**Hand-over after the customer visit: six-legged walking spider, construction kit**

The customer sells cheap science kits and wants a motorised spider robot toy that a child builds at home and then watches walk. They expect to sell 50,000 kits a year. Price decides the order.

What sells it is the legs: they must visibly bend at their joints as it walks, not swing like stiff paddles. It walks forwards and backwards and stops, set by a control on the toy. There is no steering, sound, light or remote.

- **Building:** a small cross-head screwdriver and what is in the box. No glue, and no soldering by the child.
- **Size built:** it stands running in a shop display bay, so within 280 mm wide, 230 mm long and 120 mm high in every leg position.
- **Mass:** under 400 g with cells.
- **Supply:** three AA cells (IEC LR6, up to 14.5 mm across, 49.2 to 50.5 mm long), 4.5 V. Average draw while walking on a smooth floor: 1.8 W at most.
- **Walking:** at least 1 m a minute on a smooth floor, and no more than 50 mm off line in a metre. It must also walk on carpet with a pile of up to 5 mm, with nothing but its feet touching the floor beneath.
- **Abuse:** children will pick it up running and hold on to a foot. Nothing may break or overheat.
- **Safety:** EN 71-1 and EN IEC 62115. The cells must be out of reach without a tool, and the fastener that guards them must stay with its cover.

Use is indoors and dry. The choice of processes and suppliers is ours.

## Design

## What a step asks, and what a held foot asks

Six legs walk as two tripods. I allow 340 g. The middle leg of a tripod stands alone on its side, so it carries half: 0.34 × 9.81 / 2 = 1.7 N, at up to about 60 mm from its hip.

The second case is harder. A child holds one foot, and the whole drive torque goes into that leg. This case sizes the rods, the hips and the plate's arms.

## One motor, and how it reaches six legs

| Option | For | Against |
|---|---|---|
| A motor for each side | could steer | steering isn't wanted; a second motor and reducer, and the sides drift out of step |
| One motor, spur gears to six cranks | efficient | 23:1 needs two more spur stages, plus idlers along each row |
| **One motor, central worm shaft between two rows of wheels** | 23:1 in one mesh at all six cranks | about half the power is lost in the mesh |

The worm shaft wins on piece count. Opposite wheels turn in opposite senses, so the gait is mirrored and the toy should walk straight.

The worms are 12 mm across with a lead of 3.53 mm. Wheels stand eight leads apart (28.3 mm) and are 27.7 mm across, so neighbours clear by 0.6 mm. The two sides of a single-start worm are half a tooth out of step. With 23 teeth, half a turn is 11.5 teeth, so left and right cranks can stand exactly opposed. Front and rear cranks are set 1.5 teeth from the middle ones, which brings all six to their dead centres within 4°.

There are two worms on a 3 mm steel hexagon. One 100 mm moulding would need core pins of 3 mm, 50 mm long.

## Enough torque from a 130 motor

Two spur stages (11:39 and 12:30) and the worm give 3.55 × 2.5 × 23 = 204:1. At best efficiency the motor gives 1.3 mN m, so the cranks get 1.3 × 204 × 0.40 = 106 mN m. I estimate 100 mN m at the hardest point of a step on a smooth floor and 140 on carpet. On carpet the motor therefore runs slower and hotter than at its best point.

Free speed at the cranks is 9,000 / 204 = 44 rpm, and about 32 rpm under load.

## A leg that bends from one crank

The crank wheels lie flat. A stiff leg on such a crank would swing but never lift. So a rod runs from the crank pin, at a radius of 7 mm, to the tail of a bell-crank thigh:

- **Swing:** moving sideways, the rod turns the hip by asin(7 / 35) = 11 to 12° each way.
- **Lift:** its 14 mm travel on the 18.5 mm tail rocks the thigh by at least 44°.
- **Bend:** a guide link steers the shin, and a tendon from the link's horn curls the foot.

Each leg has one degree of freedom and needs no second drive. A stride of about 2 × 60 × sin 11.6° = 24 mm for each tripod gives 48 mm a crank turn.

The hips stand at three distances from their wheels, so there are three rods (33.6, 30.9 and 35.2 mm). One, two or three holes mark them, and as many pips mark their arms of the plate.

## Hips held at both ends

A hip snapped only into a 2 mm plate would have to take 1.7 N × 60 mm = 102 N mm over that thickness, about 50 N. A top frame with a second pin 38 mm higher cuts this to 3 N. The frame then also carries the battery box, the board and the head and back shells.

## When a child holds a foot

The motor stalls at 1.5 / 0.4 × 1.3 = 4.9 mN m or more, which is at least 0.40 N m at the cranks. I put a slip clutch in the compound gear, where torque is low: two sprung arms click over twelve notches 0.5 mm deep. It should slip at 8.5 mN m, or 0.2 N m at the cranks.

- **Rod:** 0.2 / 0.007 = 29 N sideways. At the outer end of its pocket, 29 × 24 / 27 mm³ = 26 MPa, which suits nylon.
- **Plate's arms:** at the top of a step the toe stands 40 mm out from the hip's axis and 37 mm under the plate, and is held with 29 × 42 / 40 = 30 N. Taken about the top pin, this puts (29 × 25 + 30 × 76) / 38 = 79 N on a front arm. A root about 8 mm wide would take 79 × 18 / 20 mm³ = 71 MPa, far over the 40 MPa or so at which ABS yields. A middle arm takes nearly as much, and with 10.5 mm would reach 76 × 20 / 37 mm³ = 41 MPa. Without the clutch both would be at least double. Front and middle arms therefore widen to 14 mm at their roots, which gives at most 79 × 20 / (2 × 14² / 6) = 24 MPa.

The motor draws an estimated 0.7 A while the clutch clicks. A resettable fuse on the board holds 0.5 A, but it need not trip at 0.7 A, so the motor's heating has to be tested.

## Cells on top, wires on still parts

Under the plate, a cell and a 1.4 mm wall would leave 18 − 14.5 − 1.4 = 2 mm to the floor at the lowest point of a step. That fails on carpet, so the box sits on the frame. A hatch in the back has two tabs and one captive M2.5 screw in a brass insert.

A two-pole slide switch at the tail reverses the motor, and its middle position is off. Battery and motor leads end in JST PH and XH plugs, which cannot be swapped. No lead crosses a moving joint.

## Pieces, materials, processes

At 50,000 kits a year, every plastic piece is injection-moulded.

| Pieces | Material | Process | What it asks of the shape |
|---|---|---|---|
| Plate, frame, worm cover, gear case, battery box | ABS | moulded | bosses and ribs along the draw |
| Shells, lid, fangs, hips, thighs, shins, feet | ABS | moulded | hips, thighs and shins split in halves, so each half draws straight |
| Worms, compound gear, pinion, collar, studs, pins, pivots, links, tendons, eyes | acetal | moulded | split pins lie in the parting, so blades form the slots |
| Crank wheels, rods, shaft gear, clutch gear | PA6 | moulded | runs against acetal, ABS or steel, not its own kind |
| Worm shaft | steel 11SMnPb30 | hexagon bar, sawn, zinc plated | no machining |
| Contacts | spring steel | stamped, nickel plated | 0.2 mm strip |
| Switch board | FR4 | etched, soldered | – |

Bought: motor, switch, resettable fuse, connectors, 2 × 18 mm gear axle, lid hardware and 31 thread-forming 2.3 mm screws. Of these, 27 are 8 mm long and the frame's four are 9.5 mm. The box also holds six blunt 1.5 mm steel pins for timing the cranks and a sachet of silicone grease.

## Building it in order

1. Set wheels, studs and screws on the plate. Time the cranks with 1.5 mm pins through sight holes.
2. Lay in the greased worm shaft, draw the pins and fit the worm cover.
3. Build each leg flat, snap it into its arm and pin its rod to the crank.
4. Fit the closed gear case, then the top frame and the hips' top pins.
5. Add belly, board, battery box, fangs, head and back, then cells and lid.

The factory solders the board and leads and heats in the insert. For service, the shells come off with screws.

## Check against the brief

| Target | Verdict |
|---|---|
| Legs bend; forward, back, stop | Met as drawn: knee and ankle each bend by about 20°, and the switch reverses or cuts the motor |
| 280 × 230 × 120 mm | Met: 245 wide with toes out, about 200 long, 107 high at the top of a step |
| Under 400 g | Met on estimate: the pieces add up to about 340 g; to be weighed |
| AA cells up to 14.5 × 50.5 mm | Met: with dimple and ribs 50.5 + 0.44 + 3.2 = 54.1 mm in 54.5, and across 2 × 14.9 + 14.5 = 44.3 mm in 45.2. The leaf should press the shortest with 1.5 N |
| Running in a shop display | Not shown: ask the customer for the hours, then test motor life and gear wear |
| 1 m a minute | To be tested: 32 × 48 mm = 1.5 m |
| 50 mm off line in a metre | To be tested |
| 5 mm carpet | Clearance met on estimate: the fangs' keels hang 9 mm under a plate that sinks to an estimated 18 mm, leaving 8 to 9. Torque to be tested: the clutch may slip from 0.15 N m, against 0.14 needed |
| 1.8 W average | To be tested: about 0.27 A × 4.5 V = 1.2 W, with peaks of 1.9 W |
| Held foot | To be tested: the plate's arms stay at 24 MPa or less at 0.2 N m, but the clutch's upper limit isn't known, and the twist puts about 100 N on each end of a thigh's tail pin. Work out that limit and the bending of this 3.6 mm ABS pin, and test before cutting these moulds, and measure how hot the motor gets while the clutch clicks |
| Screwdriver only | To be tested: collar, shaft gear and pinion are pressed on by hand. Six timing pins and grease are in the box |
| Safety | Tool-only access met: a screw and two tabs hold the hatch. Captive screw met: its 5 mm washer can't pass the lid's 2.7 mm hole. The rest to be tested |
| Low price | Not costed: moulds, pieces and bought parts must be priced at 50,000 a year before we make an offer |

Two more weak spots remain. The rear crank pins pass only 0.95 mm under the gear case, less when the wheel tilts. The play there has to be added up; if they can touch, the pins' heads must be thinner. A hard sideways pull on a raised toe can bend a rod, at an estimated 23 N. A child can pull harder, so this stays open: the rods need a stronger section before release.

design.py (build123d, millimetres) builds the pieces and their assembly, and ends with product, the parts list, where each made piece names the folder of its shop programs. Part 1 of 3:

FILE: design.py
"""Spider Bot: a six-legged walking kit. One motor turns two worms; six crank wheels work six linkage legs."""

import cmath
import math
from functools import cache

from build123d import *


# Body pieces are drawn about the middle of the plate's underside, fangs toward -y.
# A third number at a corner of an outline is its radius; a half outline is mirrored about x = 0.
DRAFT = 1.0
PIN_DRAFT = 0.6
SHUT_OFF = 3.2  # the lean of an edge or a blade where the halves of a mould shut on each other
ROOT_R, SMALL_R = 0.75, 0.4  # inside corners: half a wall, or a quarter at low ribs and beside screw heads
PLAY = 0.2  # on the diameter of a running fit
SLIP = 0.1  # on a fit that stands still
SNUG = 0.04  # a locating peg is this much larger than its socket; pins and screws hold the halves together
SLOT_PLAY = 0.25  # each way, along the slot that takes a second peg

# Thread-forming screws 2.3
SCREW, PILOT, SCREW_HOLE, BOSS, LUG = 2.3, 1.8, 2.6, 5.6, 1.6

# Worm drive
WORM_MODULE, WHEEL_TEETH, WHEEL_SHIFT = 1.125, 23, -0.2
LEAD = math.pi * WORM_MODULE
WORM_D, WORM_ROOT, WORM_CREST, WORM_HUB = 12, 6.5, 0.6, 6.4
SHAFT_Z, SHAFT_AF = 4.2, 3
SHAFT_Y = (-51.3, 55.7)
FRONT_WORM, FRONT_THREAD, FRONT_TAPER = (-47.9, 6.3), (-42.9, 5.8), 4
REAR_WORM, REAR_THREAD = (6.3, 52.4), (6.8, 39.8)
# The collar and the shaft gear cap the shaft: each centres a worm's hub in a cup, and ends in a journal and a thrust pip
COLLAR_D, COLLAR_T, CAP_CUP, CAP_FLOOR, GEAR_FACE = 10, 2.2, 0.8, 0.9, 3.7
JOURNAL_D, JOURNAL_L, PIP_D, PIP_L, END_PLAY, BEARING_TOP = 3, 2.4, 1.4, 0.4, 0.15, 5.8
WHEEL_X, WHEEL_Y = 17.6, (-8 * LEAD, 0, 8 * LEAD)
WHEEL_Z, WHEEL_FACE, WHEEL_HUB_TOP = 2.4, 3.6, 10.6
STUD_D, STUD_FOOT, STUD_AF, STUD_BOSS, STUD_BOSS_TOP = 5.4, 1.2, 4.5, 7.2, 4.2
CRANK, CRANK_PIN_D, CRANK_SHANK, CRANK_JOURNAL, CRANK_CATCH, CRANK_HEAD = 7, 4.7, 3.6, 4, 4.6, 0.9

# First reduction, module 0.5
MODULE, PINION_TEETH, LARGE_TEETH, SMALL_TEETH, GEAR_TEETH, SHIFT = 0.5, 11, 39, 12, 30, 0.3
AXLE_Z = SHAFT_Z + MODULE * (SMALL_TEETH + GEAR_TEETH) / 2
MOTOR_Z = AXLE_Z + MODULE * (PINION_TEETH + LARGE_TEETH) / 2
RATIO = LARGE_TEETH / PINION_TEETH * GEAR_TEETH / SMALL_TEETH * WHEEL_TEETH
MOTOR_Y, PINION_Y, COMPOUND_Y, COMPOUND_L, AXLE_Y = 58, 60.5, 51.5, 12.2, 49.1
MOTOR_RPM, MOTOR_TORQUE = 9000, 0.0013  # running free, and N m at best efficiency, both at 4.5 V
# Gears, the clutch's notches, worms, journals, pips and crank pins are greased with silicone grease as they go in (friction 0.11).
EFFICIENCY = 0.4  # two spur stages 0.9, worm mesh 0.49, journals and pip 0.91
# Slip clutch: two curved arms of the compound gear click over the notches in the clutch gear when a leg is held
CLUTCH_R, CLUTCH_ARM, CLUTCH_WIDE, CLUTCH_RIM, CLUTCH_WEB, CLUTCH_HUB = 6, 0.9, 2.2, 7, 1.1, (4.3, 4.5)  # the hub across and long
NOTCHES, NOTCH_DEEP, NOTCH_RAMP, GATE_ROOM = 12, 0.5, 30, 0.8
CLUTCH_SLIP = 0.2  # N m at the cranks, 8.5 N mm at the clutch; a step takes half of it
CASE_HALF, CASE_ROOM, GEAR_ROOM, CASE_TOP, CASE_EAR = 11.8, 10.2, 10.5, 36.4, 2
CASE_CHIN = 18.35  # its underside below the motor, where the rear crank pins pass
CASE_SCREWS = ((43, 15), (71, 13.5))

# Bottom plate
PLATE_T = 2
# Its front and middle arms are 14 wide at their roots, for a held foot
PLATE = [(9.5, -67.7, 2), (21.3, -57.5, 3), (21.8, -45.5, 4), (36, -42.5, 20), (53.6, -50, 2), (57.9, -39.9, 2),
         (49, -35.4, 25), (38, -31, 40), (30, -29, 3), (27.2, -19, 50), (27.5, -7, 3), (38, -5.1, 40), (49, -5.9, 60),
         (56.3, -5.6, 1.5), (56.3, 6.6, 1.5), (48, 7.5, 40), (26.3, 7.6, 3.5), (26.3, 18, 25), (33, 33, 40), (38.6, 39.9, 5),
         (49, 38.5, 40), (56.4, 39.1, 1.5), (56.4, 51.1, 1.5), (48, 51.5, 50), (36, 50.2, 60), (21.2, 50.7, 5), (20.4, 69.6, 2.5)]
SLOT_W, SLOT_Y = 13, (-43.3, 41.2)
BULGES = [(-52.2, -42, 5), (-50.9, -45.7, 8.6), (-3.9, 10.4, 9.6), (40, 51, 5), (50.1, 56.9, 10.2), (56, 59.5, 7.3)]  # from y, to y, radius
HOLLOWS = [(-52.7, -49, 3.1), (-49.7, -46.8, 6), (-48, 52, WORM_HUB / 2 + 0.35), (-5, 11.5, 7.7), (51.2, 55.6, 8.4), (55, 56.9, 4.5)]
SEAT_D, SEAT_H, SIGHT_HOLE, SIGHT_WAY = 8.2, 1.8, 1.7, (1, -1, 1)
GATE_MARKS = (-57, 63.8)
HIP_X, HIP_Y, PIVOT_D = 50.2, (-41.8, 1, 45.5), 5
MARKS_AT = [(34, -36.5), (33, 0), (29, 45)]
FRAME_POSTS = [(s * x, y) for x, y in ((10.5, -54), (16.5, 47)) for s in (-1, 1)]
CASE_POSTS = [(-15.5, 57), (15.5, 57)]
BELLY_POSTS = [(-16.5, 65), (16.5, 65)]
POST_TOP, COVER_Z, COVER_T = 8.5, 10.8, 1.4
SPIGOT_D, SPIGOT_TOP = 4.3, 13.3  # pilots the worm cover and the top frame
SPIGOT_CLEAR = 4.6  # the cover's rear holes; its front pair locates it

# Top frame
DECK_Z, DECK_T, DECK_TOP = 37.8, 2, 39.8
DECK = [(15.2, -59.5, 4), (15.4, -51, 4), (22, -45, 3), (22, 60, 5), (24, 66, 4), (22, 77, 4), (8.5, 79.5, 2), (8.5, 73, 1.5)]
DECK_WINDOWS = [(-15, 3, -21, -2.5), (-3, 15, 2.5, 26), (-11, 11, 31, 49.5), (-9.5, 9.5, 59, 69.5), (-9, -4.5, -47, -31), (4.5, 9, -47, -31)]
ARM_W, ARM_END, RIB_T, RIB_H = 8.6, 3.1, 1.5, 7.5
HEAD_PEGS, HEAD_SEAT = [(-14, -38), (14, -38)], 50
HEAD_SCREW, BACK_SCREWS, SHELL_SEAT = (0, -42), [(0, -24.5), (0, 54)], 46

# Battery box for three AA cells (IEC LR6, 14.5 across at most, 49.2 to 50.5 long)
CELL_D, CELL_L, CELL_PITCH = 14.3, 50.3, 14.9
BOX_Y, BOX_INNER, BOX_WALL, BOX_END, BOX_FLOOR, BOX_TOP = 10, (45.2, 54.5), 1.4, 2, 41.2, 56  # BOX_END: its end walls
CELL_Z = BOX_FLOOR + CELL_D / 2 + 0.1
BOX_SCREWS = [(CELL_PITCH / 2, BOX_Y - 20), (-CELL_PITCH / 2, BOX_Y + 9)]
LEAD_D, FORK_X, FORK_Y, FORK_Z = 1.2, 25.2, BOX_Y + 14, 43.5
# A plus contact lies 0.8 behind two ribs, which pass the cell's pip only (5.5 across at most, 1 high at least); two more ribs stop the cell
# before it overbends the minus leaf
POLE_RIBS, SLOT_GAP = {"+": (3.3, 5.3, 1.2, 7), "-": (4.3, 6, 3.2, 9.5)}, 0.28  # from, to, how far out and how high
STRIP, BEND_RADIUS, BEND_K, CONTACT_W, CONTACT_H = 0.2, 0.8, 0.5, 13.6, 14.9
DIMPLE_D, DIMPLE_H, DIMPLE_AT = 1.6, 0.24, 7.9
LEAF_W, LEAF_ROOT = 7.6, 17
LEAF = [(90, 0.3), (90, 0.4), (-7, 11.7), (30, 1.5)]  # each bend, and the straight after it
LEAF_PRELOAD = 18  # degrees further out when free: 1.5 N on the shortest cell, 2.3 N on the longest
BARB_W, BARB_ROOT, BARB_GAP, BARB, LEDGE = 2.2, 0.7, 0.4, [(-7, 5.1)], 6  # it springs under a ledge in the box's wall
TAB_W, TAB_AT, TAB_L, TAB_HOLE = 2.4, 5.35, 4.5, 1.5

# Battery lid: a hatch in the back shell, with one captive M2.5 screw (EN IEC 62115) in a brass insert
HATCH, HATCH_GAP = (-24, 24, -19, 48.5), 0.2
LID_SCREW, LID_BOSS, LID_TABS, LID_RIBS = (0, 43), 8.4, (-8.5, 8.5), (-7, 21)
INSERT_D, INSERT_L, INSERT_Z, RETAINER_D, RETAINER_T = 3.5, 4, 52.4, 5, 0.5
INSERT_HOLE = 3.2  # as moulded; the insert is pressed in hot, and the wall flows into its knurl

# Switch board on the frame's tail, its sockets upward and its switch underneath
BOARD_Y, BOARD_Z, BOARD_T = 69.5, 42.2, 1.6
BOARD = [(22, 0, 1), (22, 6.5, 1), (12, 11.5, 1)]
BOARD_HOLES, SOCKETS = [(-18.3, 3.8), (18.3, 3.8)], {"PH": (-11.2, 4), "XH": (10.8, 4)}
FUSE_AT = (0, 3)  # between the sockets, clear of the switch's pins
# The battery comes in on a JST PH and the motor leaves on a JST XH, so that neither plug fits the other's socket:
# pitch, hole, the socket's half width, its front and back from the pins, its height, and the height with the plug in
JST = {"PH": (2, 0.75, 2.95, -1.7, 2.8, 6, 8), "XH": (2.5, 1, 3.7, -2.35, 3.4, 7, 9.8)}
SWITCH_AT, SWITCH_PINS, SWITCH_HOLE, SWITCH_THROW = (0, 7.8), [(x, y) for y in (-1.25, 1.25) for x in (-3, 0, 3)], 0.9, 2

# Shell
SHELL_WALL, HULL_R, RIM_Z, ARCH_Z = 1.5, 2.5, 34, 41.5
SEAM_Y, SEAM_TOP = -9, (-40, 72)  # the seam leans forward, so that the back holds the whole battery hatch
FLAP_AT, FLAP_HEEL = (-22.2, 7), 14  # the lower front corner of the head's flaps, and the height at which their rear edge turns in
HEAD_SLANT = 42.2  # of the cheeks in plan
HEAD = [(1, -70.3, 10, 31.7), (40, -65.5, 10.5, 30.8), (58, -46, 11, 28), (66.5, -24, 9, 16)]  # z, nose y, half nose, half width
ABDOMEN = [(18, 17.5, 30), (38.6, 22.2, 4), (35.2, 69.3, 14), (18.8, 82.2, 10), (0, 85.4, 50)]
DOME_CENTRE = 46
DOME = [(RIM_Z, 1), (44, 0.985), (53, 0.93), (60.5, 0.83), (65.3, 0.69), (67.8, 0.52), (68.6, 0.33)]  # z, size of the outline there
SKIRT, SKIRT_Z = [(28, 11.1), (29.5, 10.3), (34.8, 21.1), (33.3, 21.9)], (20, 50)
WAIST_BLEND = [(30.2, 14), (34, 21.4), (30.2, 21)]
BELLY_FRONT = 52.5
BELLY = [(0.5, [(24.4, 39), (23.4, 68.3, 3), (20.5, 71.8, 2.5), (0, 72.1, 90)]),
         (4, [(27.6, 39), (26.4, 67.7, 7), (18.7, 74.3, 3), (0, 74.9, 90)]),
         (11, [(31.8, 39), (30, 67.6, 11), (16.6, 78.3, 3), (0, 79.4, 80)]),
         (22, [(35.7, 39), (33.4, 68.3, 13), (16.6, 81.2, 5), (0, 83.5, 60)]),
         (RIM_Z, [(37.4, 39), *ABDOMEN[2:]])]
EYE_D, EYE_H, EYE_Z, EYE_ALONG, EYE_FACING, EYE_PAD, EYE_PEG = 12.5, 3.2, 28, 20.5, 45, 1.6, 3.4

# Fangs, about their parting plane
FANG_X, FANG_PEG, FANG_SCREW, FANG_PEG_D, FANG_PIP = 17.5, -47, -55.5, 3.8, -50.5
FANG_SIDE = [(-36, 0), (-36, -1.4, 0.5), (-47.3, -8.7), (-55, -8.6, 10), (-69.5, -6.2), (-79.3, 0.5), (-84.5, 12), (-96, 14), (-97, 17),
             (-106.9, 18.6, 1), (-106.9, 21, 1), (-96, 25, 8), (-84.5, 27, 4), (-80, 22, 4), (-76.5, 10, 6), (-71.5, 0)]
FANG_PLAN = [(8, -35), (9.6, -42, 8), (8.8, -47, 6), (4.4, -53, 6), (4.3, -79.3, 1), (3.2, -84, 1), (2.5, -96, 1), (0.8, -107.1, 0.8),
             (-0.8, -107.1, 0.8), (-2.3, -96, 1), (-2.9, -84, 1), (-4.7, -79.3, 1), (-5.1, -70, 6), (-9.5, -62.5, 9), (-9.7, -43, 8), (-6.3, -35)]

# Leg linkage, in the leg's plane: outward from the hip's axis, and up from the plate's underside
LIFT_AT, LINK_AT, CROSS_PIN_AT = (4.5, 31), (10, 17.6), (-1, 5.9)
ROD_Z, ROD_T, ROD_HALF, RODS = 14.5, 3, 3.9, (33.6, 30.9, 35.2)  # front, middle and rear
MARK_D, MARK_PITCH = 1.6, 3  # one, two or three holes in a rod, and as many pips on its arm of the plate
THIGH, TAIL_AT = 23, (-9.6, -15.8)
LINK, HORN_AT = 20.6, (25.6, 5.2)
SHIN_EYE, ANKLE_AT = 25, (20, -33.5)
TENDON, HEEL_AT = 14.8, (-6.1, 3.5)  # the heel stays nearly square to the tendon, so that the foot cannot fall over centre
FOOT, TOE_R = 25, 1.5

# Leg pieces
HIP_SIDE = [(-10.1, 2.1, 2.3), (11.8, 2.1), (15.8, 21), (15.8, 23.8), (10.9, 25.5, 0.7), (10.7, 33.6, 3.3), (5.9, 37.6, 2.3), (-6.5, 37.6, 2.3),
            (-11.8, 29.5, 3.3), (-11.8, 18, 3.3), (-8.8, 11, 2.7)]
HIP_HALF, HIP_ROOM, HIP_BOSS, HIP_LEAN, HIP_ROOF, HIP_TOP = 9, 7.4, 9.4, 0.22, 35.8, 37.6
HIP_SLOT, HIP_WALL_TOP, HIP_EAR = 10.3, 18.6, 6.8  # the front wall is slotted for the link, and ends below two pointed ears
HIP_PEG_AT, PIVOT_PEG_AT, PIVOT_HALF = (-6, 33.3), (-7, 5.4), 3.6
HIP_GATE_RIB = 2  # from the peg's post to the sloping back, where nothing passes the gate
THIGH_SIDE = [(-2, 3.9, 3.9), (4, 3.9, 4), (11, 7.2, 7), (18, 5.6, 10), (27.2, 3.4, 4), (27.2, -4.2, 4), (13, -2.8, 20), (0.3, -4.4, 3),
              (-5.7, -10.4, 5), (-6.6, -19.2, 3.2), (-13.5, -19.2, 3.2), (-11.2, -7.2, 8)]
GAP, THIGH_HALF, THIGH_PANEL, KNEE_D = 3.2, 4.7, 6.5, 4.4
TAIL_PIN, TAIL_EAR, WEB_PEG_AT, WEB_PEG = 3.6, (4, 6.2), (-6.9, -7.8), 3  # an ear's inner and outer face
SHIN_SIDE = [(-4.6, -28.3, 1.5), (22.3, -40.2, 5), (27.3, -28.5, 5), (20, -12, 25), (13, 1, 12), (6, 9.5, 6), (-1.8, 12.5, 1.5),
             (-2.5, 6, 2), (-5.8, 2, 4), (-5.3, -5, 6), (-3.3, -12, 15), (-4.6, -21, 10)]
SHIN_WIDE, SHIN_KNEE, SHIN_ANKLE, ANKLE_BOSS, SHIN_WALL = 8.25, 6.4, 5.25, 6.35, 1.4
SHIN_POST, SHIN_SCREW, SHIN_LUG = (3.9, -29.7), (8.5, -8.2), 2.8
SHIN_RIBS, SHIN_STEP = [(7.4, 10.4), (18.4, 20.8)], (16.4, 22.5)  # along its underside, from the corner at the link's eye
LINK_HALF, TRUNNION, TENDON_PEG, LINK_WINDOW_LEAN, FOOT_WINDOW_LEAN = 1.1, 3, 3, 30, 15
HIP_PIN = (3.4, 4.3, 5.2, 1.4, 3.7)  # neck, shank and barb, head, slot, length of the prongs
ANKLE_PIN = (4, 5, 6, 1.7, 4.2)
TOP_PIN = (3.8, 4.7, 6.8, 1.4, 4)

# The cranks' pose: degrees forward from straight outward. Front and rear cranks stand a tooth and a half from the middle ones,
# as their hips do; each left crank is half a turn from its right one, which the odd number of teeth allows.
# To time them, turn the cranks of one tripod toward their hips and the other three away from theirs, until a 1.5 mm pin
# passes each sight hole and a witness hole of its wheel. Then lay in the worms, and draw the six pins.
CRANK_POSE, TOOTH = 216, 360 / WHEEL_TEETH
HALF_TURN, ROW_TEETH = WHEEL_TEETH / 2, 1.5
LEGS = [("front right", 1, 0, HALF_TURN + ROW_TEETH), ("middle right", 1, 1, 0), ("rear right", 1, 2, HALF_TURN - ROW_TEETH),
        ("front left", -1, 0, ROW_TEETH), ("middle left", -1, 1, HALF_TURN), ("rear left", -1, 2, -ROW_TEETH)]  # name, side, row, teeth ahead
WITNESSES = [-90 + k * ROW_TEETH * TOOTH for k in (-1, 0, 1)]  # degrees from the crank
WHEELS = [(side * WHEEL_X, WHEEL_Y[row]) for _, side, row, _ in LEGS]
HIPS = [(side * HIP_X, HIP_Y[row]) for _, side, row, _ in LEGS]

CUT, KEEP = Mode.SUBTRACT, Mode.INTERSECT
STANDING = (Align.CENTER, Align.CENTER, Align.MIN)


# ---------------------------------------------------------------- sketches and small features

def outline(corners, plane=Plane.XY):
    """A face inside the corners (x, y) or (x, y, radius)."""
    spots = [complex(*c[:2]) for c in corners]
    if sum((a.conjugate() * b).imag for a, b in zip(spots, spots[1:] + spots[:1])) < 0:
        corners, spots = corners[::-1], spots[::-1]
    bends = []
    for k, here in enumerate(spots):
        before, after = spots[k - 1] - here, spots[(k + 1) % len(spots)] - here
        half = abs(cmath.phase(after / before)) / 2
        radius = corners[k][2] if len(corners[k]) > 2 else 0
        reach, a, b = radius / math.tan(half), before / abs(before), after / abs(after)
        bends.append((here + a * reach, here + (a + b) / abs(a + b) * radius * (1 / math.sin(half) - 1), here + b * reach) if radius else (here,) * 3)
    edges = []
    for bend, following in zip(bends, bends[1:] + bends[:1]):
        start, middle, end, onward = [(p.real, p.imag, 0) for p in (*bend, following[0])]
        if start != end:
            edges.append(Edge.make_three_point_arc(start, middle, end))
        edges.append(Edge.make_line(end, onward))
    return plane * Face(Wire(edges))


def mirrored(half):
    return half + [(-c[0], *c[1:]) for c in reversed(half) if c[0]]


def inset(corners, by):
    """The same outline, moved inward."""
    spots = [complex(*c[:2]) for c in corners]
    inward = 1j if sum((a.conjugate() * b).imag for a, b in zip(spots, spots[1:] + spots[:1])) > 0 else -1j
    moved = []
    for k, here in enumerate(spots):
        a, b = here - spots[k - 1], spots[(k + 1) % len(spots)] - here
        a, b = a / abs(a), b / abs(b)
        spot = here + inward * by * (a + b) / (1 + (a.conjugate() * b).real)
        convex = (b / a / inward).real > 0
        moved.append((spot.real, spot.imag, *(max(r - by if convex else r + by, 0.4) for r in corners[k][2:])))
    return moved


def rectangle(x0, x1, y0, y1, radius=0):
    return [(x, y, radius) if radius else (x, y) for x, y in ((x0, y0), (x1, y0), (x1, y1), (x0, y1))]


def block(corners, z0, z1, draft=0.0, plane=Plane.XY):
    """An outline raised from z0 to z1; it narrows on the way by the draft."""
    face = outline(corners, plane.offset(z0))
    if not draft:
        return Solid.extrude(face, plane.z_dir * (z1 - z0))
    return Solid.make_loft([face.outer_wire(), outline(inset(corners, abs(z1 - z0) * math.tan(math.radians(draft))), plane.offset(z1)).outer_wire()], ruled=True)


def post(at, d, z0, z1, draft=0.0, plane=Plane.XY):
    """A round post or core pin, d across at z0; it narrows toward z1 by the draft."""
    foot = Plane(plane.from_local_coords((*at, z0)), x_dir=plane.x_dir, z_dir=plane.z_dir * (z1 - z0))
    if not draft:
        return Solid.make_cylinder(d / 2, abs(z1 - z0), foot)
    return Solid.make_cone(d / 2, d / 2 - abs(z1 - z0) * math.tan(math.radians(draft)), abs(z1 - z0), foot)


def peg(at, d, z0, z1, plane=Plane.XY):
    """A peg with a lead-in at its tip z1."""
    tip = z1 - math.copysign(0.35, z1 - z0)
    return post(at, d, z0, tip, plane=plane) + post(at, d, tip, z1, 35, plane)


def socket(at, d, z0, z1, plane=Plane.XY):
    """The hole for a peg, and the lead-in at its mouth z0."""
    return post(at, d, z0, z1, plane=plane), post(at, d + 0.6, z0, z0 + math.copysign(0.45, z1 - z0), 35, plane)


def oblong(at, toward, d, z0, z1, draft=0.0):
    """A slot, or the post round it, that points toward another peg; it narrows toward z1 by the draft."""
    place = Plane((*at, 0), x_dir=Vector(*toward) - Vector(*at), z_dir=(0, 0, 1))
    with BuildPart(mode=Mode.PRIVATE) as slot:
        with BuildSketch(place.offset(z0)):
            SlotCenterToCenter(2 * SLOT_PLAY, d)
        extrude(amount=z1 - z0, taper=draft)
    return slot.part


def pocket(room, axis, radius=ROOT_R):
    """A room with the edges of its floor rounded; the floor lies furthest along the axis."""
    return room.fillet(radius, room.faces().sort_by(axis)[-1].edges())


def cove(at, roof, d):
    """The fillet round a tube that is d across where it hangs from a flat roof."""
    r = d / 2 - 0.02
    return Pos(*at, roof + 0.02) * turned([(r - 0.5, 0.3), (r + 1, 0.3), (r + 1, 0), (r, 0, ROOT_R), (r - 0.04, -1), (r - 0.5, -1)])


def inside_corners(shape, where=lambda point: True):
    """The sharp inside edges of a shape whose middle lies where asked."""
    sides = {}
    for face in shape.faces():
        for edge in face.edges():
            sides.setdefault(edge, []).append((face, edge))
    found = []
    for edge, pair in sides.items():
        if len(pair) == 2 and where(edge @ 0.5):
            first, second = (face.normal_at(edge @ 0.5) for face, _ in pair)
            if first.cross(pair[0][1] % 0.5).dot(second) > 0.3:
                found.append(edge)
    return found


def pilot(at, z0, z1, plane=Plane.XY):
    """The cored hole for a thread-forming screw that enters at z0."""
    return post(at, PILOT + 0.07, z0, z1, PIN_DRAFT, plane)


def turned(corners):
    """An outline (radius, z) revolved about z."""
    return Solid.revolve(outline(corners, Plane.XZ), 360, Axis.Z)


def gear(module, teeth, shift, thinning):
    """Involute teeth of 20 degrees; one tooth points along x."""
    pitch, pressure = module * teeth / 2, math.radians(20)
    base, tip, root = pitch * math.cos(pressure), pitch + module * (1 + shift), pitch - module * (1.25 - shift)
    thickness = module * (math.pi / 2 + 2 * shift * math.tan(pressure)) - thinning

    def flank(r, k, side):
        roll = math.acos(min(base / r, 1))
        half = thickness / 2 / pitch + math.tan(pressure) - pressure - math.tan(roll) + roll
        spot = cmath.rect(r, 2 * math.pi * k / teeth + side * half)
        return spot.real, spot.imag, 0

    middle, edges = (root + tip) / 2, []
    for k in range(teeth):
        edges += [Edge.make_three_point_arc(*(flank(r, k, -1) for r in (root, middle, tip))), Edge.make_line(flank(tip, k, -1), flank(tip, k, 1)),
                  Edge.make_three_point_arc(*(flank(r, k, 1) for r in (tip, middle, root))), Edge.make_line(flank(root, k, 1), flank(root, k + 1, -1))]
    return Face(Wire(edges))


def hexagon(across_flats):
    return [(p.real, p.imag) for p in (cmath.rect(across_flats / math.sqrt(3), k * math.pi / 3) for k in range(6))]


ALONG_Y = Plane((0, 0, 0), x_dir=(1, 0, 0), z_dir=(0, 1, 0))
ON_SHAFT = Plane((0, 0, SHAFT_Z), x_dir=(1, 0, 0), z_dir=(0, 1, 0))


def drum(y0, y1, radius, edge=0.0):
    """A drum about the worm shaft, with slightly conical ends."""
    lean = 0.035 * radius
    return ON_SHAFT * turned([(0, y0 - lean), (radius, y0, edge), (radius, y1, edge), (0, y1 + lean)])


# ---------------------------------------------------------------- chassis

def plate_hollows(wall=0.0):
    """Room for the shaft, its collar and its gear."""
    return [drum(y0 - wall, y1 + wall, radius + wall) for y0, y1, radius in HOLLOWS]


def at_bearing(end):
    """x runs along the journal at that end of the shaft, from its root; end: 0 at the front, 1 at the rear."""
    way = (-1, 1)[end]
    return Plane((0, SHAFT_Y[end] + way * CAP_FLOOR, 0), x_dir=(0, way, 0), z_dir=(0, 0, 1))


def bearing(end):
    """A slot with a lead-in, whose floor holds the journal at its height and whose blind end takes the pip."""
    half, thrust, place = (JOURNAL_D + PLAY) / 2, JOURNAL_L + PIP_L + END_PLAY, at_bearing(end)
    floor, mouth = SHAFT_Z - JOURNAL_D / 2 - 0.03, BEARING_TOP - 0.45
    slot = [(half, floor, half - 0.05), (half, mouth), (half + 0.35, BEARING_TOP + 0.05)]
    return block(rectangle(0.4, thrust + 1.4, -3.4, 3.4), PLATE_T, BEARING_TOP, PIN_DRAFT, place) - place * block(mirrored(slot), 0, thrust, plane=Plane.YZ)


def arm_plane(k):
    """At hip k; x points away from its wheel."""
    return Plane((*HIPS[k], 0), x_dir=Vector(*HIPS[k]) - Vector(*WHEELS[k]), z_dir=(0, 0, 1))


@cache
def make_bottom_plate():
    sockets, fang_screws = ([(s * FANG_X, y) for s in (-1, 1)] for y in (FANG_PEG, FANG_SCREW))
    sights = [(x, y + SIGHT_WAY[row] * CRANK) for (x, y), (_, _, row, _) in zip(WHEELS, LEGS)]
    posts = [(at, COVER_Z) for at in FRAME_POSTS] + [(at, POST_TOP) for at in CASE_POSTS + BELLY_POSTS]
    marks = [(side * (x + k * MARK_PITCH), y) for _, side, row, _ in LEGS for x, y in [MARKS_AT[row]] for k in range(row + 1)]
    with BuildPart() as plate:
        extrude(outline(mirrored(PLATE)), PLATE_T)
        fillet(plate.edges().group_by(Axis.Z)[0], 0.5)
        add([drum(y0, y1, radius, 0.5) & block(rectangle(-20, 20, -60, 70), -10, 1) for y0, y1, radius in BULGES])
        add([block(rectangle(-SLOT_W / 2, SLOT_W / 2, *span), -2, 3) for span in ((SLOT_Y[0], BULGES[2][0] - 0.3), (BULGES[2][1] + 0.3, SLOT_Y[1]))], mode=CUT)
        for hollow in plate_hollows():
            add(hollow, mode=CUT)
        add([bearing(end) for end in (0, 1)])
        add([Pos(*at) * turned([(2.5, 0), (2.6, -SEAT_H, 0.2), (SEAT_D / 2 - 0.1, -SEAT_H, 0.6), (SEAT_D / 2, 0)]) for at in WHEELS])
        add([post(at, 10, PLATE_T, WHEEL_Z - 0.05) + peg(at, STUD_BOSS, PLATE_T, STUD_BOSS_TOP) for at in WHEELS])
        add([post(at, BOSS, PLATE_T, top, DRAFT) for at, top in posts] + [post(at, FANG_PEG_D + 2.8, PLATE_T, 4, DRAFT) for at in sockets])
        add([peg(at, SPIGOT_D - SLIP, COVER_Z, SPIGOT_TOP - 0.1) for at in FRAME_POSTS] + [post(at, MARK_D, PLATE_T, PLATE_T + 0.3, 20) for at in marks])
        add([Pos(*at) * block(hexagon(STUD_AF), STUD_FOOT, STUD_BOSS_TOP) for at in WHEELS], mode=CUT)
        add([post(at, SCREW_HOLE, 0, 3) for at in WHEELS + fang_screws] + [post(at, SIGHT_HOLE, 0, 3) for at in sights] + [post(at, PIVOT_D + PLAY, 0, 3) for at in HIPS]
            + [pilot(at, SPIGOT_TOP, SPIGOT_TOP - 8.6) for at in FRAME_POSTS] + [pilot(at, POST_TOP, POST_TOP - 7.3) for at in CASE_POSTS + BELLY_POSTS]
            + [post(at, FANG_PEG_D, 0, 4) for at in sockets]
            + [post((0, y), 3.6, 0, 0.5, 45) - post((0, y), 1.2, 0.5, 0.15) for y in GATE_MARKS], mode=CUT)
    return plate.part


@cache
def make_worm_cover():
    # Roofs the worms and caps the front bearing
    with BuildPart() as cover:
        extrude(outline(mirrored([(14.8, -58, 4), (14.8, -50, 3), (6.2, -46, 3), (6.2, 42.8, 3), (20.5, 42.8, 3.5), (20.5, 51, 3.5)]),
                        Plane.XY.offset(COVER_Z)), COVER_T)
        add(block(rectangle(-0.6, 0.6, -50, 28), COVER_Z + COVER_T, COVER_Z + COVER_T + 2.5))
        add(block(rectangle(0.6, JOURNAL_L - 0.2, -3.4, 3.4), COVER_Z, BEARING_TOP + 0.05, DRAFT, at_bearing(0)))
        add([post(at, SPIGOT_D if at[1] < 0 else SPIGOT_CLEAR, COVER_Z, COVER_Z + COVER_T) for at in FRAME_POSTS], mode=CUT)
    return cover.part


def screw_well(at, top, bottom, floor=LUG):
    """A tube that hangs from top to bottom, and its bore."""
    lean = 2 * (top - bottom) * math.tan(math.radians(DRAFT))
    return post(at, 7.8 + lean, top, bottom, DRAFT), pocket(post(at, 5.3 + lean, top, bottom + floor, DRAFT), -Axis.Z, SMALL_R)


def frame_well(at):
    return screw_well(at, DECK_TOP, COVER_Z + COVER_T, SPIGOT_TOP + LUG - COVER_Z - COVER_T)


def head_post_core(at):
    return post(at, 3.4, DECK_Z, HEAD_SEAT - 1.5, DRAFT)


@cache
def make_top_frame():
    # Holds the hips by their top pins, and carries battery box, board and shell
    half = RIB_T / 2
    bosses = [(at, DECK_TOP) for at in BOX_SCREWS] + [((x, BOARD_Y + y), BOARD_Z) for x, y in BOARD_HOLES]
    with BuildPart() as frame:
        extrude(outline(mirrored(DECK), Plane.XY.offset(DECK_Z)), DECK_T)
        for k, (wheel, hip) in enumerate(zip(WHEELS, HIPS)):
            arm, length, end = arm_plane(k), math.dist(wheel, hip), ARM_W / 2
            plan = [(-length, -end - 1.5), (end, -end, end - 0.2), (end, end, end - 0.2), (-length, end + 1.5)]
            side = [(-length, DECK_Z), (end, DECK_Z), (end, DECK_Z + ARM_END), (-14, DECK_Z + ARM_END), (-18, DECK_TOP), (-length, DECK_TOP)]
            add(block(plan, DECK_Z, DECK_Z + ARM_END, plane=arm) & arm * block(side, -8, 8, plane=Plane.XZ))
            add(socket(hip, TOP_PIN[1] + PLAY, DECK_Z + ARM_END, DECK_Z), mode=CUT)
        fillet(inside_corners(frame.part), DECK_T)
        with BuildSketch(Plane.XY.offset(DECK_Z)) as ribs:
            add([arm_plane(k) * outline(rectangle(-math.dist(wheel, hip), -10.5, -half, half)) for k, (wheel, hip) in enumerate(zip(WHEELS, HIPS))])
            add([outline(rectangle(-WHEEL_X, WHEEL_X, y - half, y + half)) for y in WHEEL_Y])
            add([outline(rectangle(x - half, x + half, -44, 44)) for x in (-WHEEL_X, WHEEL_X)])
            with Locations(FRAME_POSTS[2:]):
                Circle(frame_well((0, 0))[0].bounding_box().max.X)
            fillet([v for v in ribs.vertices() if abs(v.X) < 30 and -40 < v.Y < 45], ROOT_R)
            fillet([v for v in ribs.vertices() if abs(v.X) > 30 or v.Y < -40], 0.6)
        extrude(amount=-RIB_H, taper=PIN_DRAFT)
        add([post(at, 6, DECK_TOP, HEAD_SEAT, DRAFT) for at in HEAD_PEGS] + [post(at, BOSS, DECK_TOP, SHELL_SEAT, DRAFT) for at in [HEAD_SCREW, *BACK_SCREWS]])
        for at, top in bosses:
            add([post(at, BOSS, DECK_Z, top, DRAFT), post(at, BOSS, DECK_Z, top - 7, DRAFT)])
        fillet(inside_corners(frame.part), ROOT_R)
        add([frame_well(at)[0] & block(rectangle(-30, 30, -70, 70), 0, DECK_Z + 1) for at in FRAME_POSTS])
        fillet(inside_corners(frame.part, lambda p: p.Y < 0), SMALL_R)  # the front wells stand close to the deck's edge
        for at in FRAME_POSTS:
            add([frame_well(at)[1], post(at, SCREW_HOLE, COVER_Z, 20), *socket(at, SPIGOT_D, COVER_Z + COVER_T, SPIGOT_TOP)], mode=CUT)
        for at in HEAD_PEGS:
            add(peg(at, 3 - SLIP, HEAD_SEAT, HEAD_SEAT + 3))
            add(head_post_core(at), mode=CUT)
        add([pilot(at, SHELL_SEAT, SHELL_SEAT - 7.2) for at in [HEAD_SCREW, *BACK_SCREWS]] + [post(at, PILOT, top, top - 7) for at, top in bosses], mode=CUT)
        add([block(rectangle(*window, 2), DECK_Z, DECK_TOP) for window in DECK_WINDOWS], mode=CUT)
        add([post(at, 5.5, DECK_Z, DECK_TOP) for at in BELLY_POSTS], mode=CUT)  # for the driver
    return frame.part


def case_shape():
    """The faces that its rooms open through, in front and underneath, lean further than the others."""
    sides = []
    for x in (0, CASE_HALF):
        shut, lean = (x * math.tan(math.radians(angle)) for angle in (SHUT_OFF, PIN_DRAFT))
        front, neck, step, rear = 30.9 + shut, 47.6 + lean, 51.5 + shut, 68.2 - lean
        floor, ledge, chin, top = PLATE_T + shut, 12.3 + shut, CASE_CHIN + lean, CASE_TOP - lean
        sides.append(outline([(front, chin, 0.6), (neck, chin, ROOT_R), (neck, ledge), (step, ledge), (step, floor), (rear, floor), (rear, top, 2.5), (front, top, 0.6)],
                             Plane.YZ.offset(x)).outer_wire())
    return Solid.make_loft(sides, ruled=True)


def case_half(screwed_from_here):
    # Half of the case for a 130 motor (20.1 x 15.1 x 25, bosses 6.15 and 10) and the compound gear
    low, high, journal = MOTOR_Z - 7.62, MOTOR_Z + 7.62, at_bearing(1).origin.Y
    r, back, front, cap = ROOT_R + 0.15, MOTOR_Y - 25.15, MOTOR_Y + 0.15, 5.2
    rooms = [([(28, MOTOR_Z - cap, r), (back, MOTOR_Z - cap, 0.3), (back, low, r), (front, low, r), (front, high, r), (back, high, r), (back, MOTOR_Z + cap, 0.3),
               (28, MOTOR_Z + cap, r)], CASE_ROOM),
             ([(51.2, -2, r), (66.6, -2, r), (66.6, AXLE_Z - 2, r), (65.3, AXLE_Z - 2, 0.3), (65.3, AXLE_Z + 2, 0.3), (66.6, AXLE_Z + 2, r),
               (66.6, high, r), (59.7, high, r), (59.7, low + 0.4, 0.3), (51.2, low + 0.4, r)], GEAR_ROOM)]
    with BuildPart() as case:
        add(case_shape())
        for corners, deep in rooms:
            add(pocket(block(corners, 0, deep, PIN_DRAFT, Plane.YZ), Axis.X), mode=CUT)
        add(block(rectangle(journal + 0.4, journal + 4, BEARING_TOP - 0.05, BEARING_TOP + 1.6, 0.3), GEAR_ROOM, 0, PIN_DRAFT, Plane.YZ))  # caps the rear bearing
        fillet(inside_corners(case.part, lambda p: journal < p.Y < journal + 5 and p.Z < BEARING_TOP + 2), ROOT_R)
        add([post((0, -MOTOR_Z), 6.15 + SLIP, 57, 61, plane=ALONG_Y), post((0, -MOTOR_Z), 3, 66, 69, plane=ALONG_Y),
             post((0, -AXLE_Z), 2.04, AXLE_Y - 0.1, AXLE_Y + 18.1, plane=ALONG_Y)], mode=CUT)
        for (y, z), (root_y, root_z) in zip(CASE_SCREWS, ((0, 1.7), (-0.9, 0))):
            ear = rectangle(y - 2.7 + root_y, y + 2.7, z - 2.7, z + 2.7 + root_z, 1.2)
            add(block(ear, 0, CASE_EAR if screwed_from_here else 7, PIN_DRAFT, Plane.YZ))
            fillet(inside_corners(case.part, lambda p: math.dist((p.Y, p.Z), (y, z)) < 4.5), 0.5)
            add(post((y, z), SCREW_HOLE if screwed_from_here else PILOT, 0, 7, plane=Plane.YZ), mode=CUT)
        x, y = CASE_POSTS[1]
        add(block(rectangle(y - 3.3, y + 3.3, POST_TOP - 0.04, POST_TOP + LUG + 0.04), CASE_HALF, x + 3, PIN_DRAFT, Plane.YZ))
        fillet(inside_corners(case.part, lambda p: p.X > CASE_HALF - 0.1), ROOT_R)
        add(block([(x - 1.3, y - 1.25, 1.2), (x + 4, y - 1.35), (x + 4, y + 1.35), (x - 1.3, y + 1.25, 1.2)], 5, 12), mode=CUT)
    return case.part


@cache
def make_right_case():
    return case_half(True)


@cache
def make_left_case():
    return mirror(case_half(False), Plane.YZ)


# ---------------------------------------------------------------- drive

def hex_bore(z0, z1, past=0):
    """The keyed bore of a worm: two core pins that meet in the middle."""
    middle = (z0 + z1) / 2
    return [block(hexagon(SHAFT_AF + SLIP), middle, end, -0.52) for end in (z0 - past, z1 + past)]


def worm(ends, thread, taper=0.5):
    """A single right-hand thread that rises over the taper; z is the body's y, so that both worms lie on one helix."""
    depth = (WORM_D - WORM_ROOT) / 2
    foot = WORM_CREST / 2 + (depth + 0.3) * math.tan(math.radians(20))
    section = [(WORM_ROOT / 2 - 0.3, -foot), (WORM_D / 2, -WORM_CREST / 2), (WORM_D / 2, WORM_CREST / 2), (WORM_ROOT / 2 - 0.3, foot)]
    turn = Solid.sweep(outline(section, Plane.XZ), Wire([Edge.make_helix(LEAD, LEAD, WORM_D / 2)]), is_frenet=True)
    blank = turned([(0, thread[0]), (WORM_ROOT / 2, thread[0]), (WORM_D / 2 + 0.5, thread[0] + taper), (WORM_D / 2 + 0.5, thread[1] - 0.5), (WORM_ROOT / 2, thread[1]), (0, thread[1])])
    with BuildPart() as part:
        add(turned([(0, ends[0]), (WORM_HUB / 2, ends[0]), (WORM_HUB / 2, ends[1]), (0, ends[1])]))
        for k in range(math.floor(thread[0] / LEAD) - 1, math.ceil(thread[1] / LEAD) + 1):
            if (piece := (Pos(0, 0, k * LEAD) * turn) & blank) and piece.volume > 0.01:
                add(piece)
        add(hex_bore(*ends), mode=CUT)
    return part.part


@cache
def make_front_worm():
    return worm(FRONT_WORM, FRONT_THREAD, FRONT_TAPER)


@cache
def make_rear_worm():
    return worm(REAR_WORM, REAR_THREAD)


@cache
def make_worm_shaft():
    with BuildPart() as shaft:
        extrude(outline(hexagon(SHAFT_AF)), SHAFT_Y[1] - SHAFT_Y[0])
    return shaft.part


def cap_rooms(end):
    """The cup for the worm's hub, and the socket that is pressed on the hexagon; z runs outward from the cap's inner face."""
    overhang = abs(SHAFT_Y[end] - (FRONT_WORM[0], REAR_WORM[1])[end])
    return [*socket((0, 0), WORM_HUB + SLIP, 0, CAP_CUP), block(hexagon(SHAFT_AF - SNUG), CAP_CUP, CAP_CUP + overhang)]


def cap_hub(end, d):
    """A hub round the shaft's end, its journal and its pip."""
    root = cap_rooms(end)[-1].bounding_box().max.Z + CAP_FLOOR
    tip = root + JOURNAL_L
    return turned([(0, 0), (d / 2, 0), (d / 2, root, 0.3), (JOURNAL_D / 2, root), (JOURNAL_D / 2, tip), (PIP_D / 2, tip + PIP_L), (0, tip + PIP_L)])


@cache
def make_collar():
    # Caps the shaft's front end
    with BuildPart() as collar:
        Cylinder(COLLAR_D / 2, COLLAR_T, align=STANDING)
        add(cap_hub(0, 5.6))
        add(cap_rooms(0), mode=CUT)
    return collar.part


@cache
def make_shaft_gear():
    # Caps the shaft's rear end, inside the plate's rear bulge
    with BuildPart() as wheel:
        extrude(gear(MODULE, GEAR_TEETH, -SHIFT, 0.06), GEAR_FACE)
        add(post((0, 0), 11, GEAR_FACE, 2, 5), mode=CUT)
        add(cap_hub(1, 6.4))
        add(cap_rooms(1), mode=CUT)
    return wheel.part


def compound_recess():
    """Room for the clutch gear's hub, and for the stub of the gate at its tip."""
    return post((0, 0), CLUTCH_HUB[0] + 0.4, COMPOUND_L, COMPOUND_L - CLUTCH_HUB[1] - GATE_ROOM, DRAFT)


def detent(tip, angle):
    """A shallow V that points outward at that angle."""
    half = 1.2 * NOTCH_DEEP / math.tan(math.radians(NOTCH_RAMP))
    return Rot(0, 0, angle) * outline(mirrored([(half, CLUTCH_R), (half, tip - 1.2 * NOTCH_DEEP), (0, tip)]))


@cache
def make_compound_gear():
    # Runs free on the steel axle; one spoke carries the clutch's two arms
    with BuildPart() as wheel:
        Cylinder(2.1, 1, align=STANDING)
        extrude(Pos(0, 0, 0.6) * gear(MODULE, SMALL_TEETH, SHIFT, 0.06), 4)
        add(post((0, 0), 7.35, 4.6, COMPOUND_L, -DRAFT))
        with BuildSketch(Plane.XY.offset(COMPOUND_L - CLUTCH_WIDE)):
            Circle(CLUTCH_R + CLUTCH_ARM / 2)
            Circle(CLUTCH_R - CLUTCH_ARM / 2, mode=CUT)
            add(outline(rectangle(-1.2, 10, -10, 10)), mode=KEEP)
            add(outline(rectangle(3, CLUTCH_R, -0.8, 0.8)))
            add([detent(CLUTCH_RIM + NOTCH_DEEP, angle) for angle in (0, 180)])
        extrude(amount=CLUTCH_WIDE)
        add([compound_recess(), post((0, 0), 2 + SLIP, 0, COMPOUND_L)], mode=CUT)
    return wheel.part


@cache
def make_clutch_gear():
    # A cup over the compound gear's arms, on the same axle; z = 0 is the cup's floor
    rim, (hub_d, hub_l) = -CLUTCH_WIDE - 0.2, CLUTCH_HUB
    with BuildPart() as wheel:
        extrude(Pos(0, 0, rim) * gear(MODULE, LARGE_TEETH, -SHIFT, 0.06), CLUTCH_WEB - rim)
        with BuildSketch():
            Circle(CLUTCH_RIM)
            add([detent(CLUTCH_RIM + NOTCH_DEEP, k * 360 / NOTCHES) for k in range(NOTCHES)])
        extrude(amount=rim, mode=CUT)
        add([post((0, 0), hub_d, 0, -hub_l, DRAFT), post((0, 0), hub_d, 0, CLUTCH_WEB + 0.3)])
        add(post((0, 0), 2 + SLIP, -hub_l, 2), mode=CUT)
    return wheel.part


@cache
def make_pinion():
    # Pressed over the knurl of the motor's 2 mm shaft
    with BuildPart() as pinion:
        extrude(gear(MODULE, PINION_TEETH, SHIFT, 0.06), 4.5)
        add([post((0, 0), 1.98, 0, 4.5), post((0, 0), 2.5, 0, 0.4, 40)], mode=CUT)
    return pinion.part


def wheel_rooms():
    """In its underside: for the plate's boss, which pilots it until the stud is in, and for the crank pin's barb."""
    return [post((0, 0), STUD_BOSS + 0.7, WHEEL_Z, STUD_BOSS_TOP + 0.2, 3), post((CRANK, 0), CRANK_SHANK + 1.1, WHEEL_Z, CRANK_CATCH, DRAFT)]


@cache
def make_crank_wheel():
    """Drawn at its height over the plate, with the crank along x."""
    top, boss_top = WHEEL_Z + WHEEL_FACE, ROD_Z - CRANK_JOURNAL / 2
    with BuildPart() as wheel:
        extrude(Pos(0, 0, WHEEL_Z) * gear(WORM_MODULE, WHEEL_TEETH, WHEEL_SHIFT, 0), WHEEL_FACE)
        add(post((0, 0), 19, top, top - 2, 5), mode=CUT)
        add([post((0, 0), 10, WHEEL_Z + 1, top - 0.3), post((0, 0), 8, WHEEL_Z + 1, WHEEL_HUB_TOP, DRAFT), post((CRANK, 0), 6.8, WHEEL_Z + 1, boss_top, DRAFT)])
        add([post((0, 0), STUD_D + PLAY, 0, WHEEL_HUB_TOP), post((CRANK, 0), CRANK_SHANK + SLIP, 0, boss_top), *wheel_rooms()], mode=CUT)
        add([Rot(0, 0, angle) * post((CRANK, 0), SIGHT_HOLE, 0, top) for angle in WITNESSES], mode=CUT)
    return wheel.part


@cache
def make_wheel_stud():
    # The wheel's axle; its hexagon is pushed into the plate's boss, and the screw from below draws it down
    neck, foot = WHEEL_HUB_TOP + 0.3, hexagon(STUD_AF + SNUG)
    with BuildPart() as stud:
        add([block(foot, STUD_FOOT + 0.5, STUD_FOOT, 35), block(foot, STUD_FOOT + 0.5, STUD_BOSS_TOP + 0.1), post((0, 0), STUD_D + 0.04, neck, STUD_BOSS_TOP + 0.1, PIN_DRAFT)])
        add(block(hexagon(6.3), neck, neck + 1.3) & post((0, 0), 6.8, neck, neck + 1.3))  # its flats lie as the foot's do
        add(pilot((0, 0), STUD_FOOT, neck - 0.5), mode=CUT)
    return stud.part


def barb(neck, wide, height, plane):
    """The end of a split pin, from its bearing face on the plane: each prong's half dome is the neck's circle moved outward, so it passes when squeezed."""
    dome = turned([(0, 0), (neck / 2, 0), (neck / 2, 0.4), (neck / 2 - 0.8, height, 0.9), (0, height)])
    return [plane * ((Pos(0, s * (wide - neck) / 2) * dome) & block(rectangle(-wide, wide, s * 0.45, s * wide), 0, height)) for s in (-1, 1)]


def downward(z):
    return Plane((0, 0, z), x_dir=(1, 0, 0), z_dir=(0, 0, -1))

@cache
def make_crank_pin():
    # Snaps into the wheel's boss; drawn about the middle of its journal, a barrel on which the rod tilts 7 degrees
    half, shank, waist, catch = CRANK_JOURNAL / 2, CRANK_SHANK / 2, CRANK_PIN_D / 2 - 0.25, CRANK_CATCH - 0.15 - ROD_Z
    with BuildPart() as pin:
        add(turned([(0, catch), (shank, catch), (shank, -half), (waist, -half), (CRANK_PIN_D / 2 + 0.03, 0, 3), (waist, half), (3.3, half),
                    (3.3, half + CRANK_HEAD, 0.2), (0, half + CRANK_HEAD)]))
        add(barb(CRANK_SHANK, CRANK_SHANK + 0.8, 1.6, downward(catch)))
        add(block(rectangle(-4, 4, -0.65, 0.65), catch - 2, catch + 4), mode=CUT)
    return pin.part


# ---------------------------------------------------------------- legs

def rod_bore(row, past=0):
    return post((RODS[row], 0), TAIL_PIN + PLAY, -ROD_HALF, ROD_HALF + past, plane=Plane.XZ)


def rod(row):
    # From its eye on the crank pin to the thigh's tail, where it is deepest because it swings the hip there; z is up
    length, half = RODS[row], ROD_T / 2
    with BuildPart() as part:
        add(block([(-4, -ROD_HALF, 3.8), (length, -ROD_HALF), (length, ROD_HALF), (-4, ROD_HALF, 3.8)], -2, 2))
        add(block([(-5, -half), (length - 13, -half), (length - 3, -2), (length, -2), (length, 2), (length - 3, 2), (length - 13, half), (-5, half)],
                  -5, 5, plane=Plane.XZ), mode=KEEP)
        add(post((length, 0), 6.4, -ROD_HALF, ROD_HALF, plane=Plane.XZ))
        add(block(rectangle(5, length - 11, -2.3, 2.3, 1.2), 2, 0), mode=CUT)
        add([post((8 + k * MARK_PITCH, 0), MARK_D, -2, 2) for k in range(row + 1)], mode=CUT)
        add([post((0, 0), CRANK_PIN_D + PLAY, -2, 2), rod_bore(row)], mode=CUT)
    return part.part


@cache
def make_front_rod():
    return rod(0)


@cache
def make_middle_rod():
    return rod(1)


@cache
def make_rear_rod():
    return rod(2)


def pivot_slot(below=3):
    return block(rectangle(-12, 6, -0.78, 0.78), -7, below, -PIN_DRAFT, Plane.XZ)


@cache
def make_hip_pivot():
    """A split pin that snaps into the plate's arm, on a block that the hip halves hold."""
    under_plate = Plane((0, -0.12, 0), x_dir=(1, 0, 0), z_dir=(0, -1, 0))
    with BuildPart() as pivot:
        for z in (-PIVOT_HALF, PIVOT_HALF):
            add(block([(-9.4, PLATE_T + 0.1, 1), (3.2, PLATE_T + 0.1), (2.4, 9.4, 3.3), (-9.4, 8.8, 2.5)], 0, z, DRAFT))
            add(peg(PIVOT_PEG_AT, 2.2 + SNUG, z, z + math.copysign(2.6, z)))
        add([post((0, 0), PIVOT_D, 0, -PLATE_T - 1, plane=under_plate), *barb(PIVOT_D, PIVOT_D + 0.9, 2.1, under_plate)])
        add([pivot_slot(), post(CROSS_PIN_AT, HIP_PIN[1] + PLAY, -5, 5)], mode=CUT)
    return pivot.part


def hip_wall(front, half):
    """The hip's round front wall, which leans outward, and its cheek."""
    plan = [(-40, -1), (front + 0.08, -1), (front - 0.45, 4.6, 9), (front - 2, half, 1.4), (-40, half)]
    return Solid.extrude(outline([(x - 2.4 * HIP_LEAN, *c) for x, *c in plan], Plane.XZ), Vector(HIP_LEAN, 1, 0) * 40)


def hip_shape():
    return block(HIP_SIDE, 0, HIP_HALF, SHUT_OFF) & hip_wall(9.7, HIP_HALF + 0.3)


def hip_back():
    """At the peg's post; x points squarely out of the hip's sloping back."""
    slope = Vector(*HIP_SIDE[8][:2]) - Vector(*HIP_SIDE[7][:2])
    return Plane((*HIP_PEG_AT, 0), x_dir=(slope.Y, -slope.X, 0), z_dir=(0, 0, 1))


def hip_half(head_side):
    """The cross pins' heads bear on one half; their barbs catch on the other."""
    neck, shank = HIP_PIN[:2]
    with BuildPart() as hip:
        add(hip_shape())
        add(hip_wall(8.3, HIP_ROOM), mode=CUT)
        add([block(rectangle(5, 20, HIP_SLOT, 30), 0, 3.4, DRAFT), block(rectangle(5, 20, HIP_WALL_TOP, 30), 0, HIP_EAR, DRAFT)], mode=CUT)
        inside = [block([(-7.5, HIP_ROOF), (3.5, HIP_ROOF), (3.5, 39), (-7.5, 39)], HIP_ROOM, 0, DRAFT),
                  block(rectangle(0, 4, -HIP_GATE_RIB / 2, HIP_GATE_RIB / 2), HIP_ROOM, 0, DRAFT, hip_back()),
                  post(HIP_PEG_AT, 4.4, HIP_ROOM, 0, DRAFT), post(LINK_AT, 5.6, HIP_ROOM, LINK_HALF + 0.12, DRAFT),
                  post(LIFT_AT, 7, HIP_ROOM, THIGH_HALF + 0.12, DRAFT),
                  post(CROSS_PIN_AT, 6.8, HIP_ROOM, PIVOT_HALF, DRAFT), post(PIVOT_PEG_AT, 4.8, HIP_ROOM, PIVOT_HALF, DRAFT),
                  block(rectangle(PIVOT_PEG_AT[0], CROSS_PIN_AT[0], 3.9, 7.3), HIP_ROOM, PIVOT_HALF, DRAFT)]
        add([feature & hip_shape() for feature in inside])
        add([post(CROSS_PIN_AT, 6.5, HIP_HALF, HIP_BOSS, 20), post(LIFT_AT, 7.6, HIP_HALF, HIP_BOSS, 20)])
        add([*socket((0, 0), TOP_PIN[0] + SLIP, HIP_TOP, HIP_ROOF - 0.3, ALONG_Y), post(PIVOT_PEG_AT, 2.2, 0, PIVOT_HALF + 3),
             post(LINK_AT, TRUNNION + PLAY + 0.08, LINK_HALF, 4.8, PIN_DRAFT), post(LINK_AT, 2.6, 4.8, HIP_ROOM, DRAFT)], mode=CUT)
        for at in (CROSS_PIN_AT, LIFT_AT):
            add([post(at, shank + PLAY + 0.1, PIVOT_HALF, 10 if head_side else HIP_ROOM, PIN_DRAFT), post(at, neck + PLAY, 0, 10)], mode=CUT)
        if head_side:
            add(peg(HIP_PEG_AT, 2.2 + SNUG, 0, -2.6))
        else:
            add(post(HIP_PEG_AT, 2.2, 0, 3), mode=CUT)
    return hip.part


@cache
def make_hip_a():
    return hip_half(True)


@cache
def make_hip_b():
    return mirror(hip_half(False), Plane.XY)


def rod_room():
    """Between the ears of the thigh's tail."""
    return block([(-2, -14.2), (-16, -9), (-16, -21), (-2, -21)], GAP, TAIL_EAR[0])


def thigh_half(pegged):
    """A bell crank: the rod rocks its tail, and its arm lifts the knee. A web from the hub to the ears takes the twist that swings the hip."""
    spacer, (inner, outer) = (10, 1.6), TAIL_EAR
    with BuildPart() as thigh:
        add(block(THIGH_SIDE, GAP, THIGH_HALF))
        add(block([(5.5, -2.6, 0.8), (16.5, -2.3, 1), (16.5, 4.9, 1), (11, 6.2, 5), (5.5, 3.6, 1)], THIGH_HALF, THIGH_PANEL, 20))
        add(block(THIGH_SIDE, THIGH_HALF, outer) & block([(4, -8.5), (-14, 3.5), (-16, -22), (4, -22)], THIGH_HALF, outer, 40))
        add(rod_room(), mode=CUT)
        add(block([(4.5, 2.6), (11, 5.4, 5.5), (15, 4.6), (15.3, 6.1), (11, 7, 6.8), (4.2, 3.9)], GAP, 0, DRAFT))  # roof
        add(post(spacer, 4.2, GAP, 0, DRAFT) if pegged else oblong(spacer, TAIL_AT, 4.2, GAP, 0, DRAFT))
        if pegged:
            add([post((0, 0), 7.6, GAP, -GAP, PIN_DRAFT), block([(-0.5, -3.4), (-3.4, -0.9), (-10.2, -8.3, 1.8), (-7, -11.1, 1.8)], GAP, -GAP, PIN_DRAFT)])
            add([peg(spacer, 2.2 + SNUG, 0, -2.6), peg(WEB_PEG_AT, WEB_PEG - SLIP, -GAP, -outer)])
            add(post(WEB_PEG_AT, 2.4, outer, GAP, DRAFT), mode=CUT)
            add([post(TAIL_AT, TAIL_PIN + 0.08, inner, -inner, PIN_DRAFT), peg(TAIL_AT, TAIL_PIN - 0.2 + SNUG, -inner, -outer - 0.35)])
        else:  # the tail's pin locates this half, the spacer's peg clocks it in a slot, and the web's peg slips into another
            add([post(TAIL_AT, TAIL_PIN - 0.2, 0, 8), oblong(spacer, TAIL_AT, 2.2, 0, 3), oblong(WEB_PEG_AT, TAIL_AT, WEB_PEG, 0, 8)], mode=CUT)
        add([post((0, 0), HIP_PIN[1] + PLAY, -8, 8), post((THIGH, 0), KNEE_D + PLAY, 0, 8), post(spacer, 2.2, THIGH_PANEL, GAP + 0.8, DRAFT)], mode=CUT)
    return thigh.part


@cache
def make_thigh_a():
    return thigh_half(True)


@cache
def make_thigh_b():
    return mirror(thigh_half(False), Plane.XY)


SHIN_SOLE = Plane((*SHIN_SIDE[0][:2], 0), x_dir=Vector(*SHIN_SIDE[1][:2]) - Vector(*SHIN_SIDE[0][:2]), z_dir=(0, 0, 1))


def shin_shape(wall=0.0):
    """Widest beside the link's eye, narrower toward the knee and the ankle; with wall, the room inside."""
    toward_knee = Plane((0, 0, 0), x_dir=(0, 1, 0), z_dir=(1, 0, 0))
    toward_ankle = Plane((0, -SHIN_EYE, 0), x_dir=(0.82, -0.57, 0), z_dir=(-0.57, -0.82, 0))
    shape = block(inset(SHIN_SIDE, wall) if wall else SHIN_SIDE, 0, SHIN_WIDE - wall, DRAFT)
    shape -= block([(-11, SHIN_WIDE - wall), (-5.5, SHIN_KNEE - wall), (20, SHIN_KNEE - wall), (20, 12), (-11, 12)], -20, 40, plane=toward_knee)
    return shape - block([(4, SHIN_WIDE - wall), (15.5, SHIN_ANKLE - wall), (40, SHIN_ANKLE - wall), (40, 12), (4, 12)], -50, 50, plane=toward_ankle)


def shin_floor():
    """The gaps between the two halves: under the shin for link and foot, and at the knee for the thigh."""
    return (block([(-10, -45), (32, -45), (32, -20.9), (18, -23.4), (2, -5), (-10, -5)], 0, GAP + 0.05, SHUT_OFF)
            + block([(-10, -7.8), (3, -7.8), (3, 5), (-1, 7.8), (-10, 7.8)], 0, SHIN_KNEE - SHIN_WALL, SHUT_OFF))


def shin_well():
    return pocket(post(SHIN_SCREW, 5, SHIN_LUG, SHIN_WIDE + 1, -DRAFT), -Axis.Z, 0.3)


def shin_notches():
    """Steps in the cheek: one at the corner by the link's eye, and one along the underside before the ankle."""
    return [block(rectangle(-7, -2.7, -31, -26.5), SHIN_WIDE - 2, SHIN_WIDE + 1, -DRAFT),
            block(rectangle(*SHIN_STEP, -2, 0.8), SHIN_ANKLE, SHIN_WIDE, -DRAFT, SHIN_SOLE)]
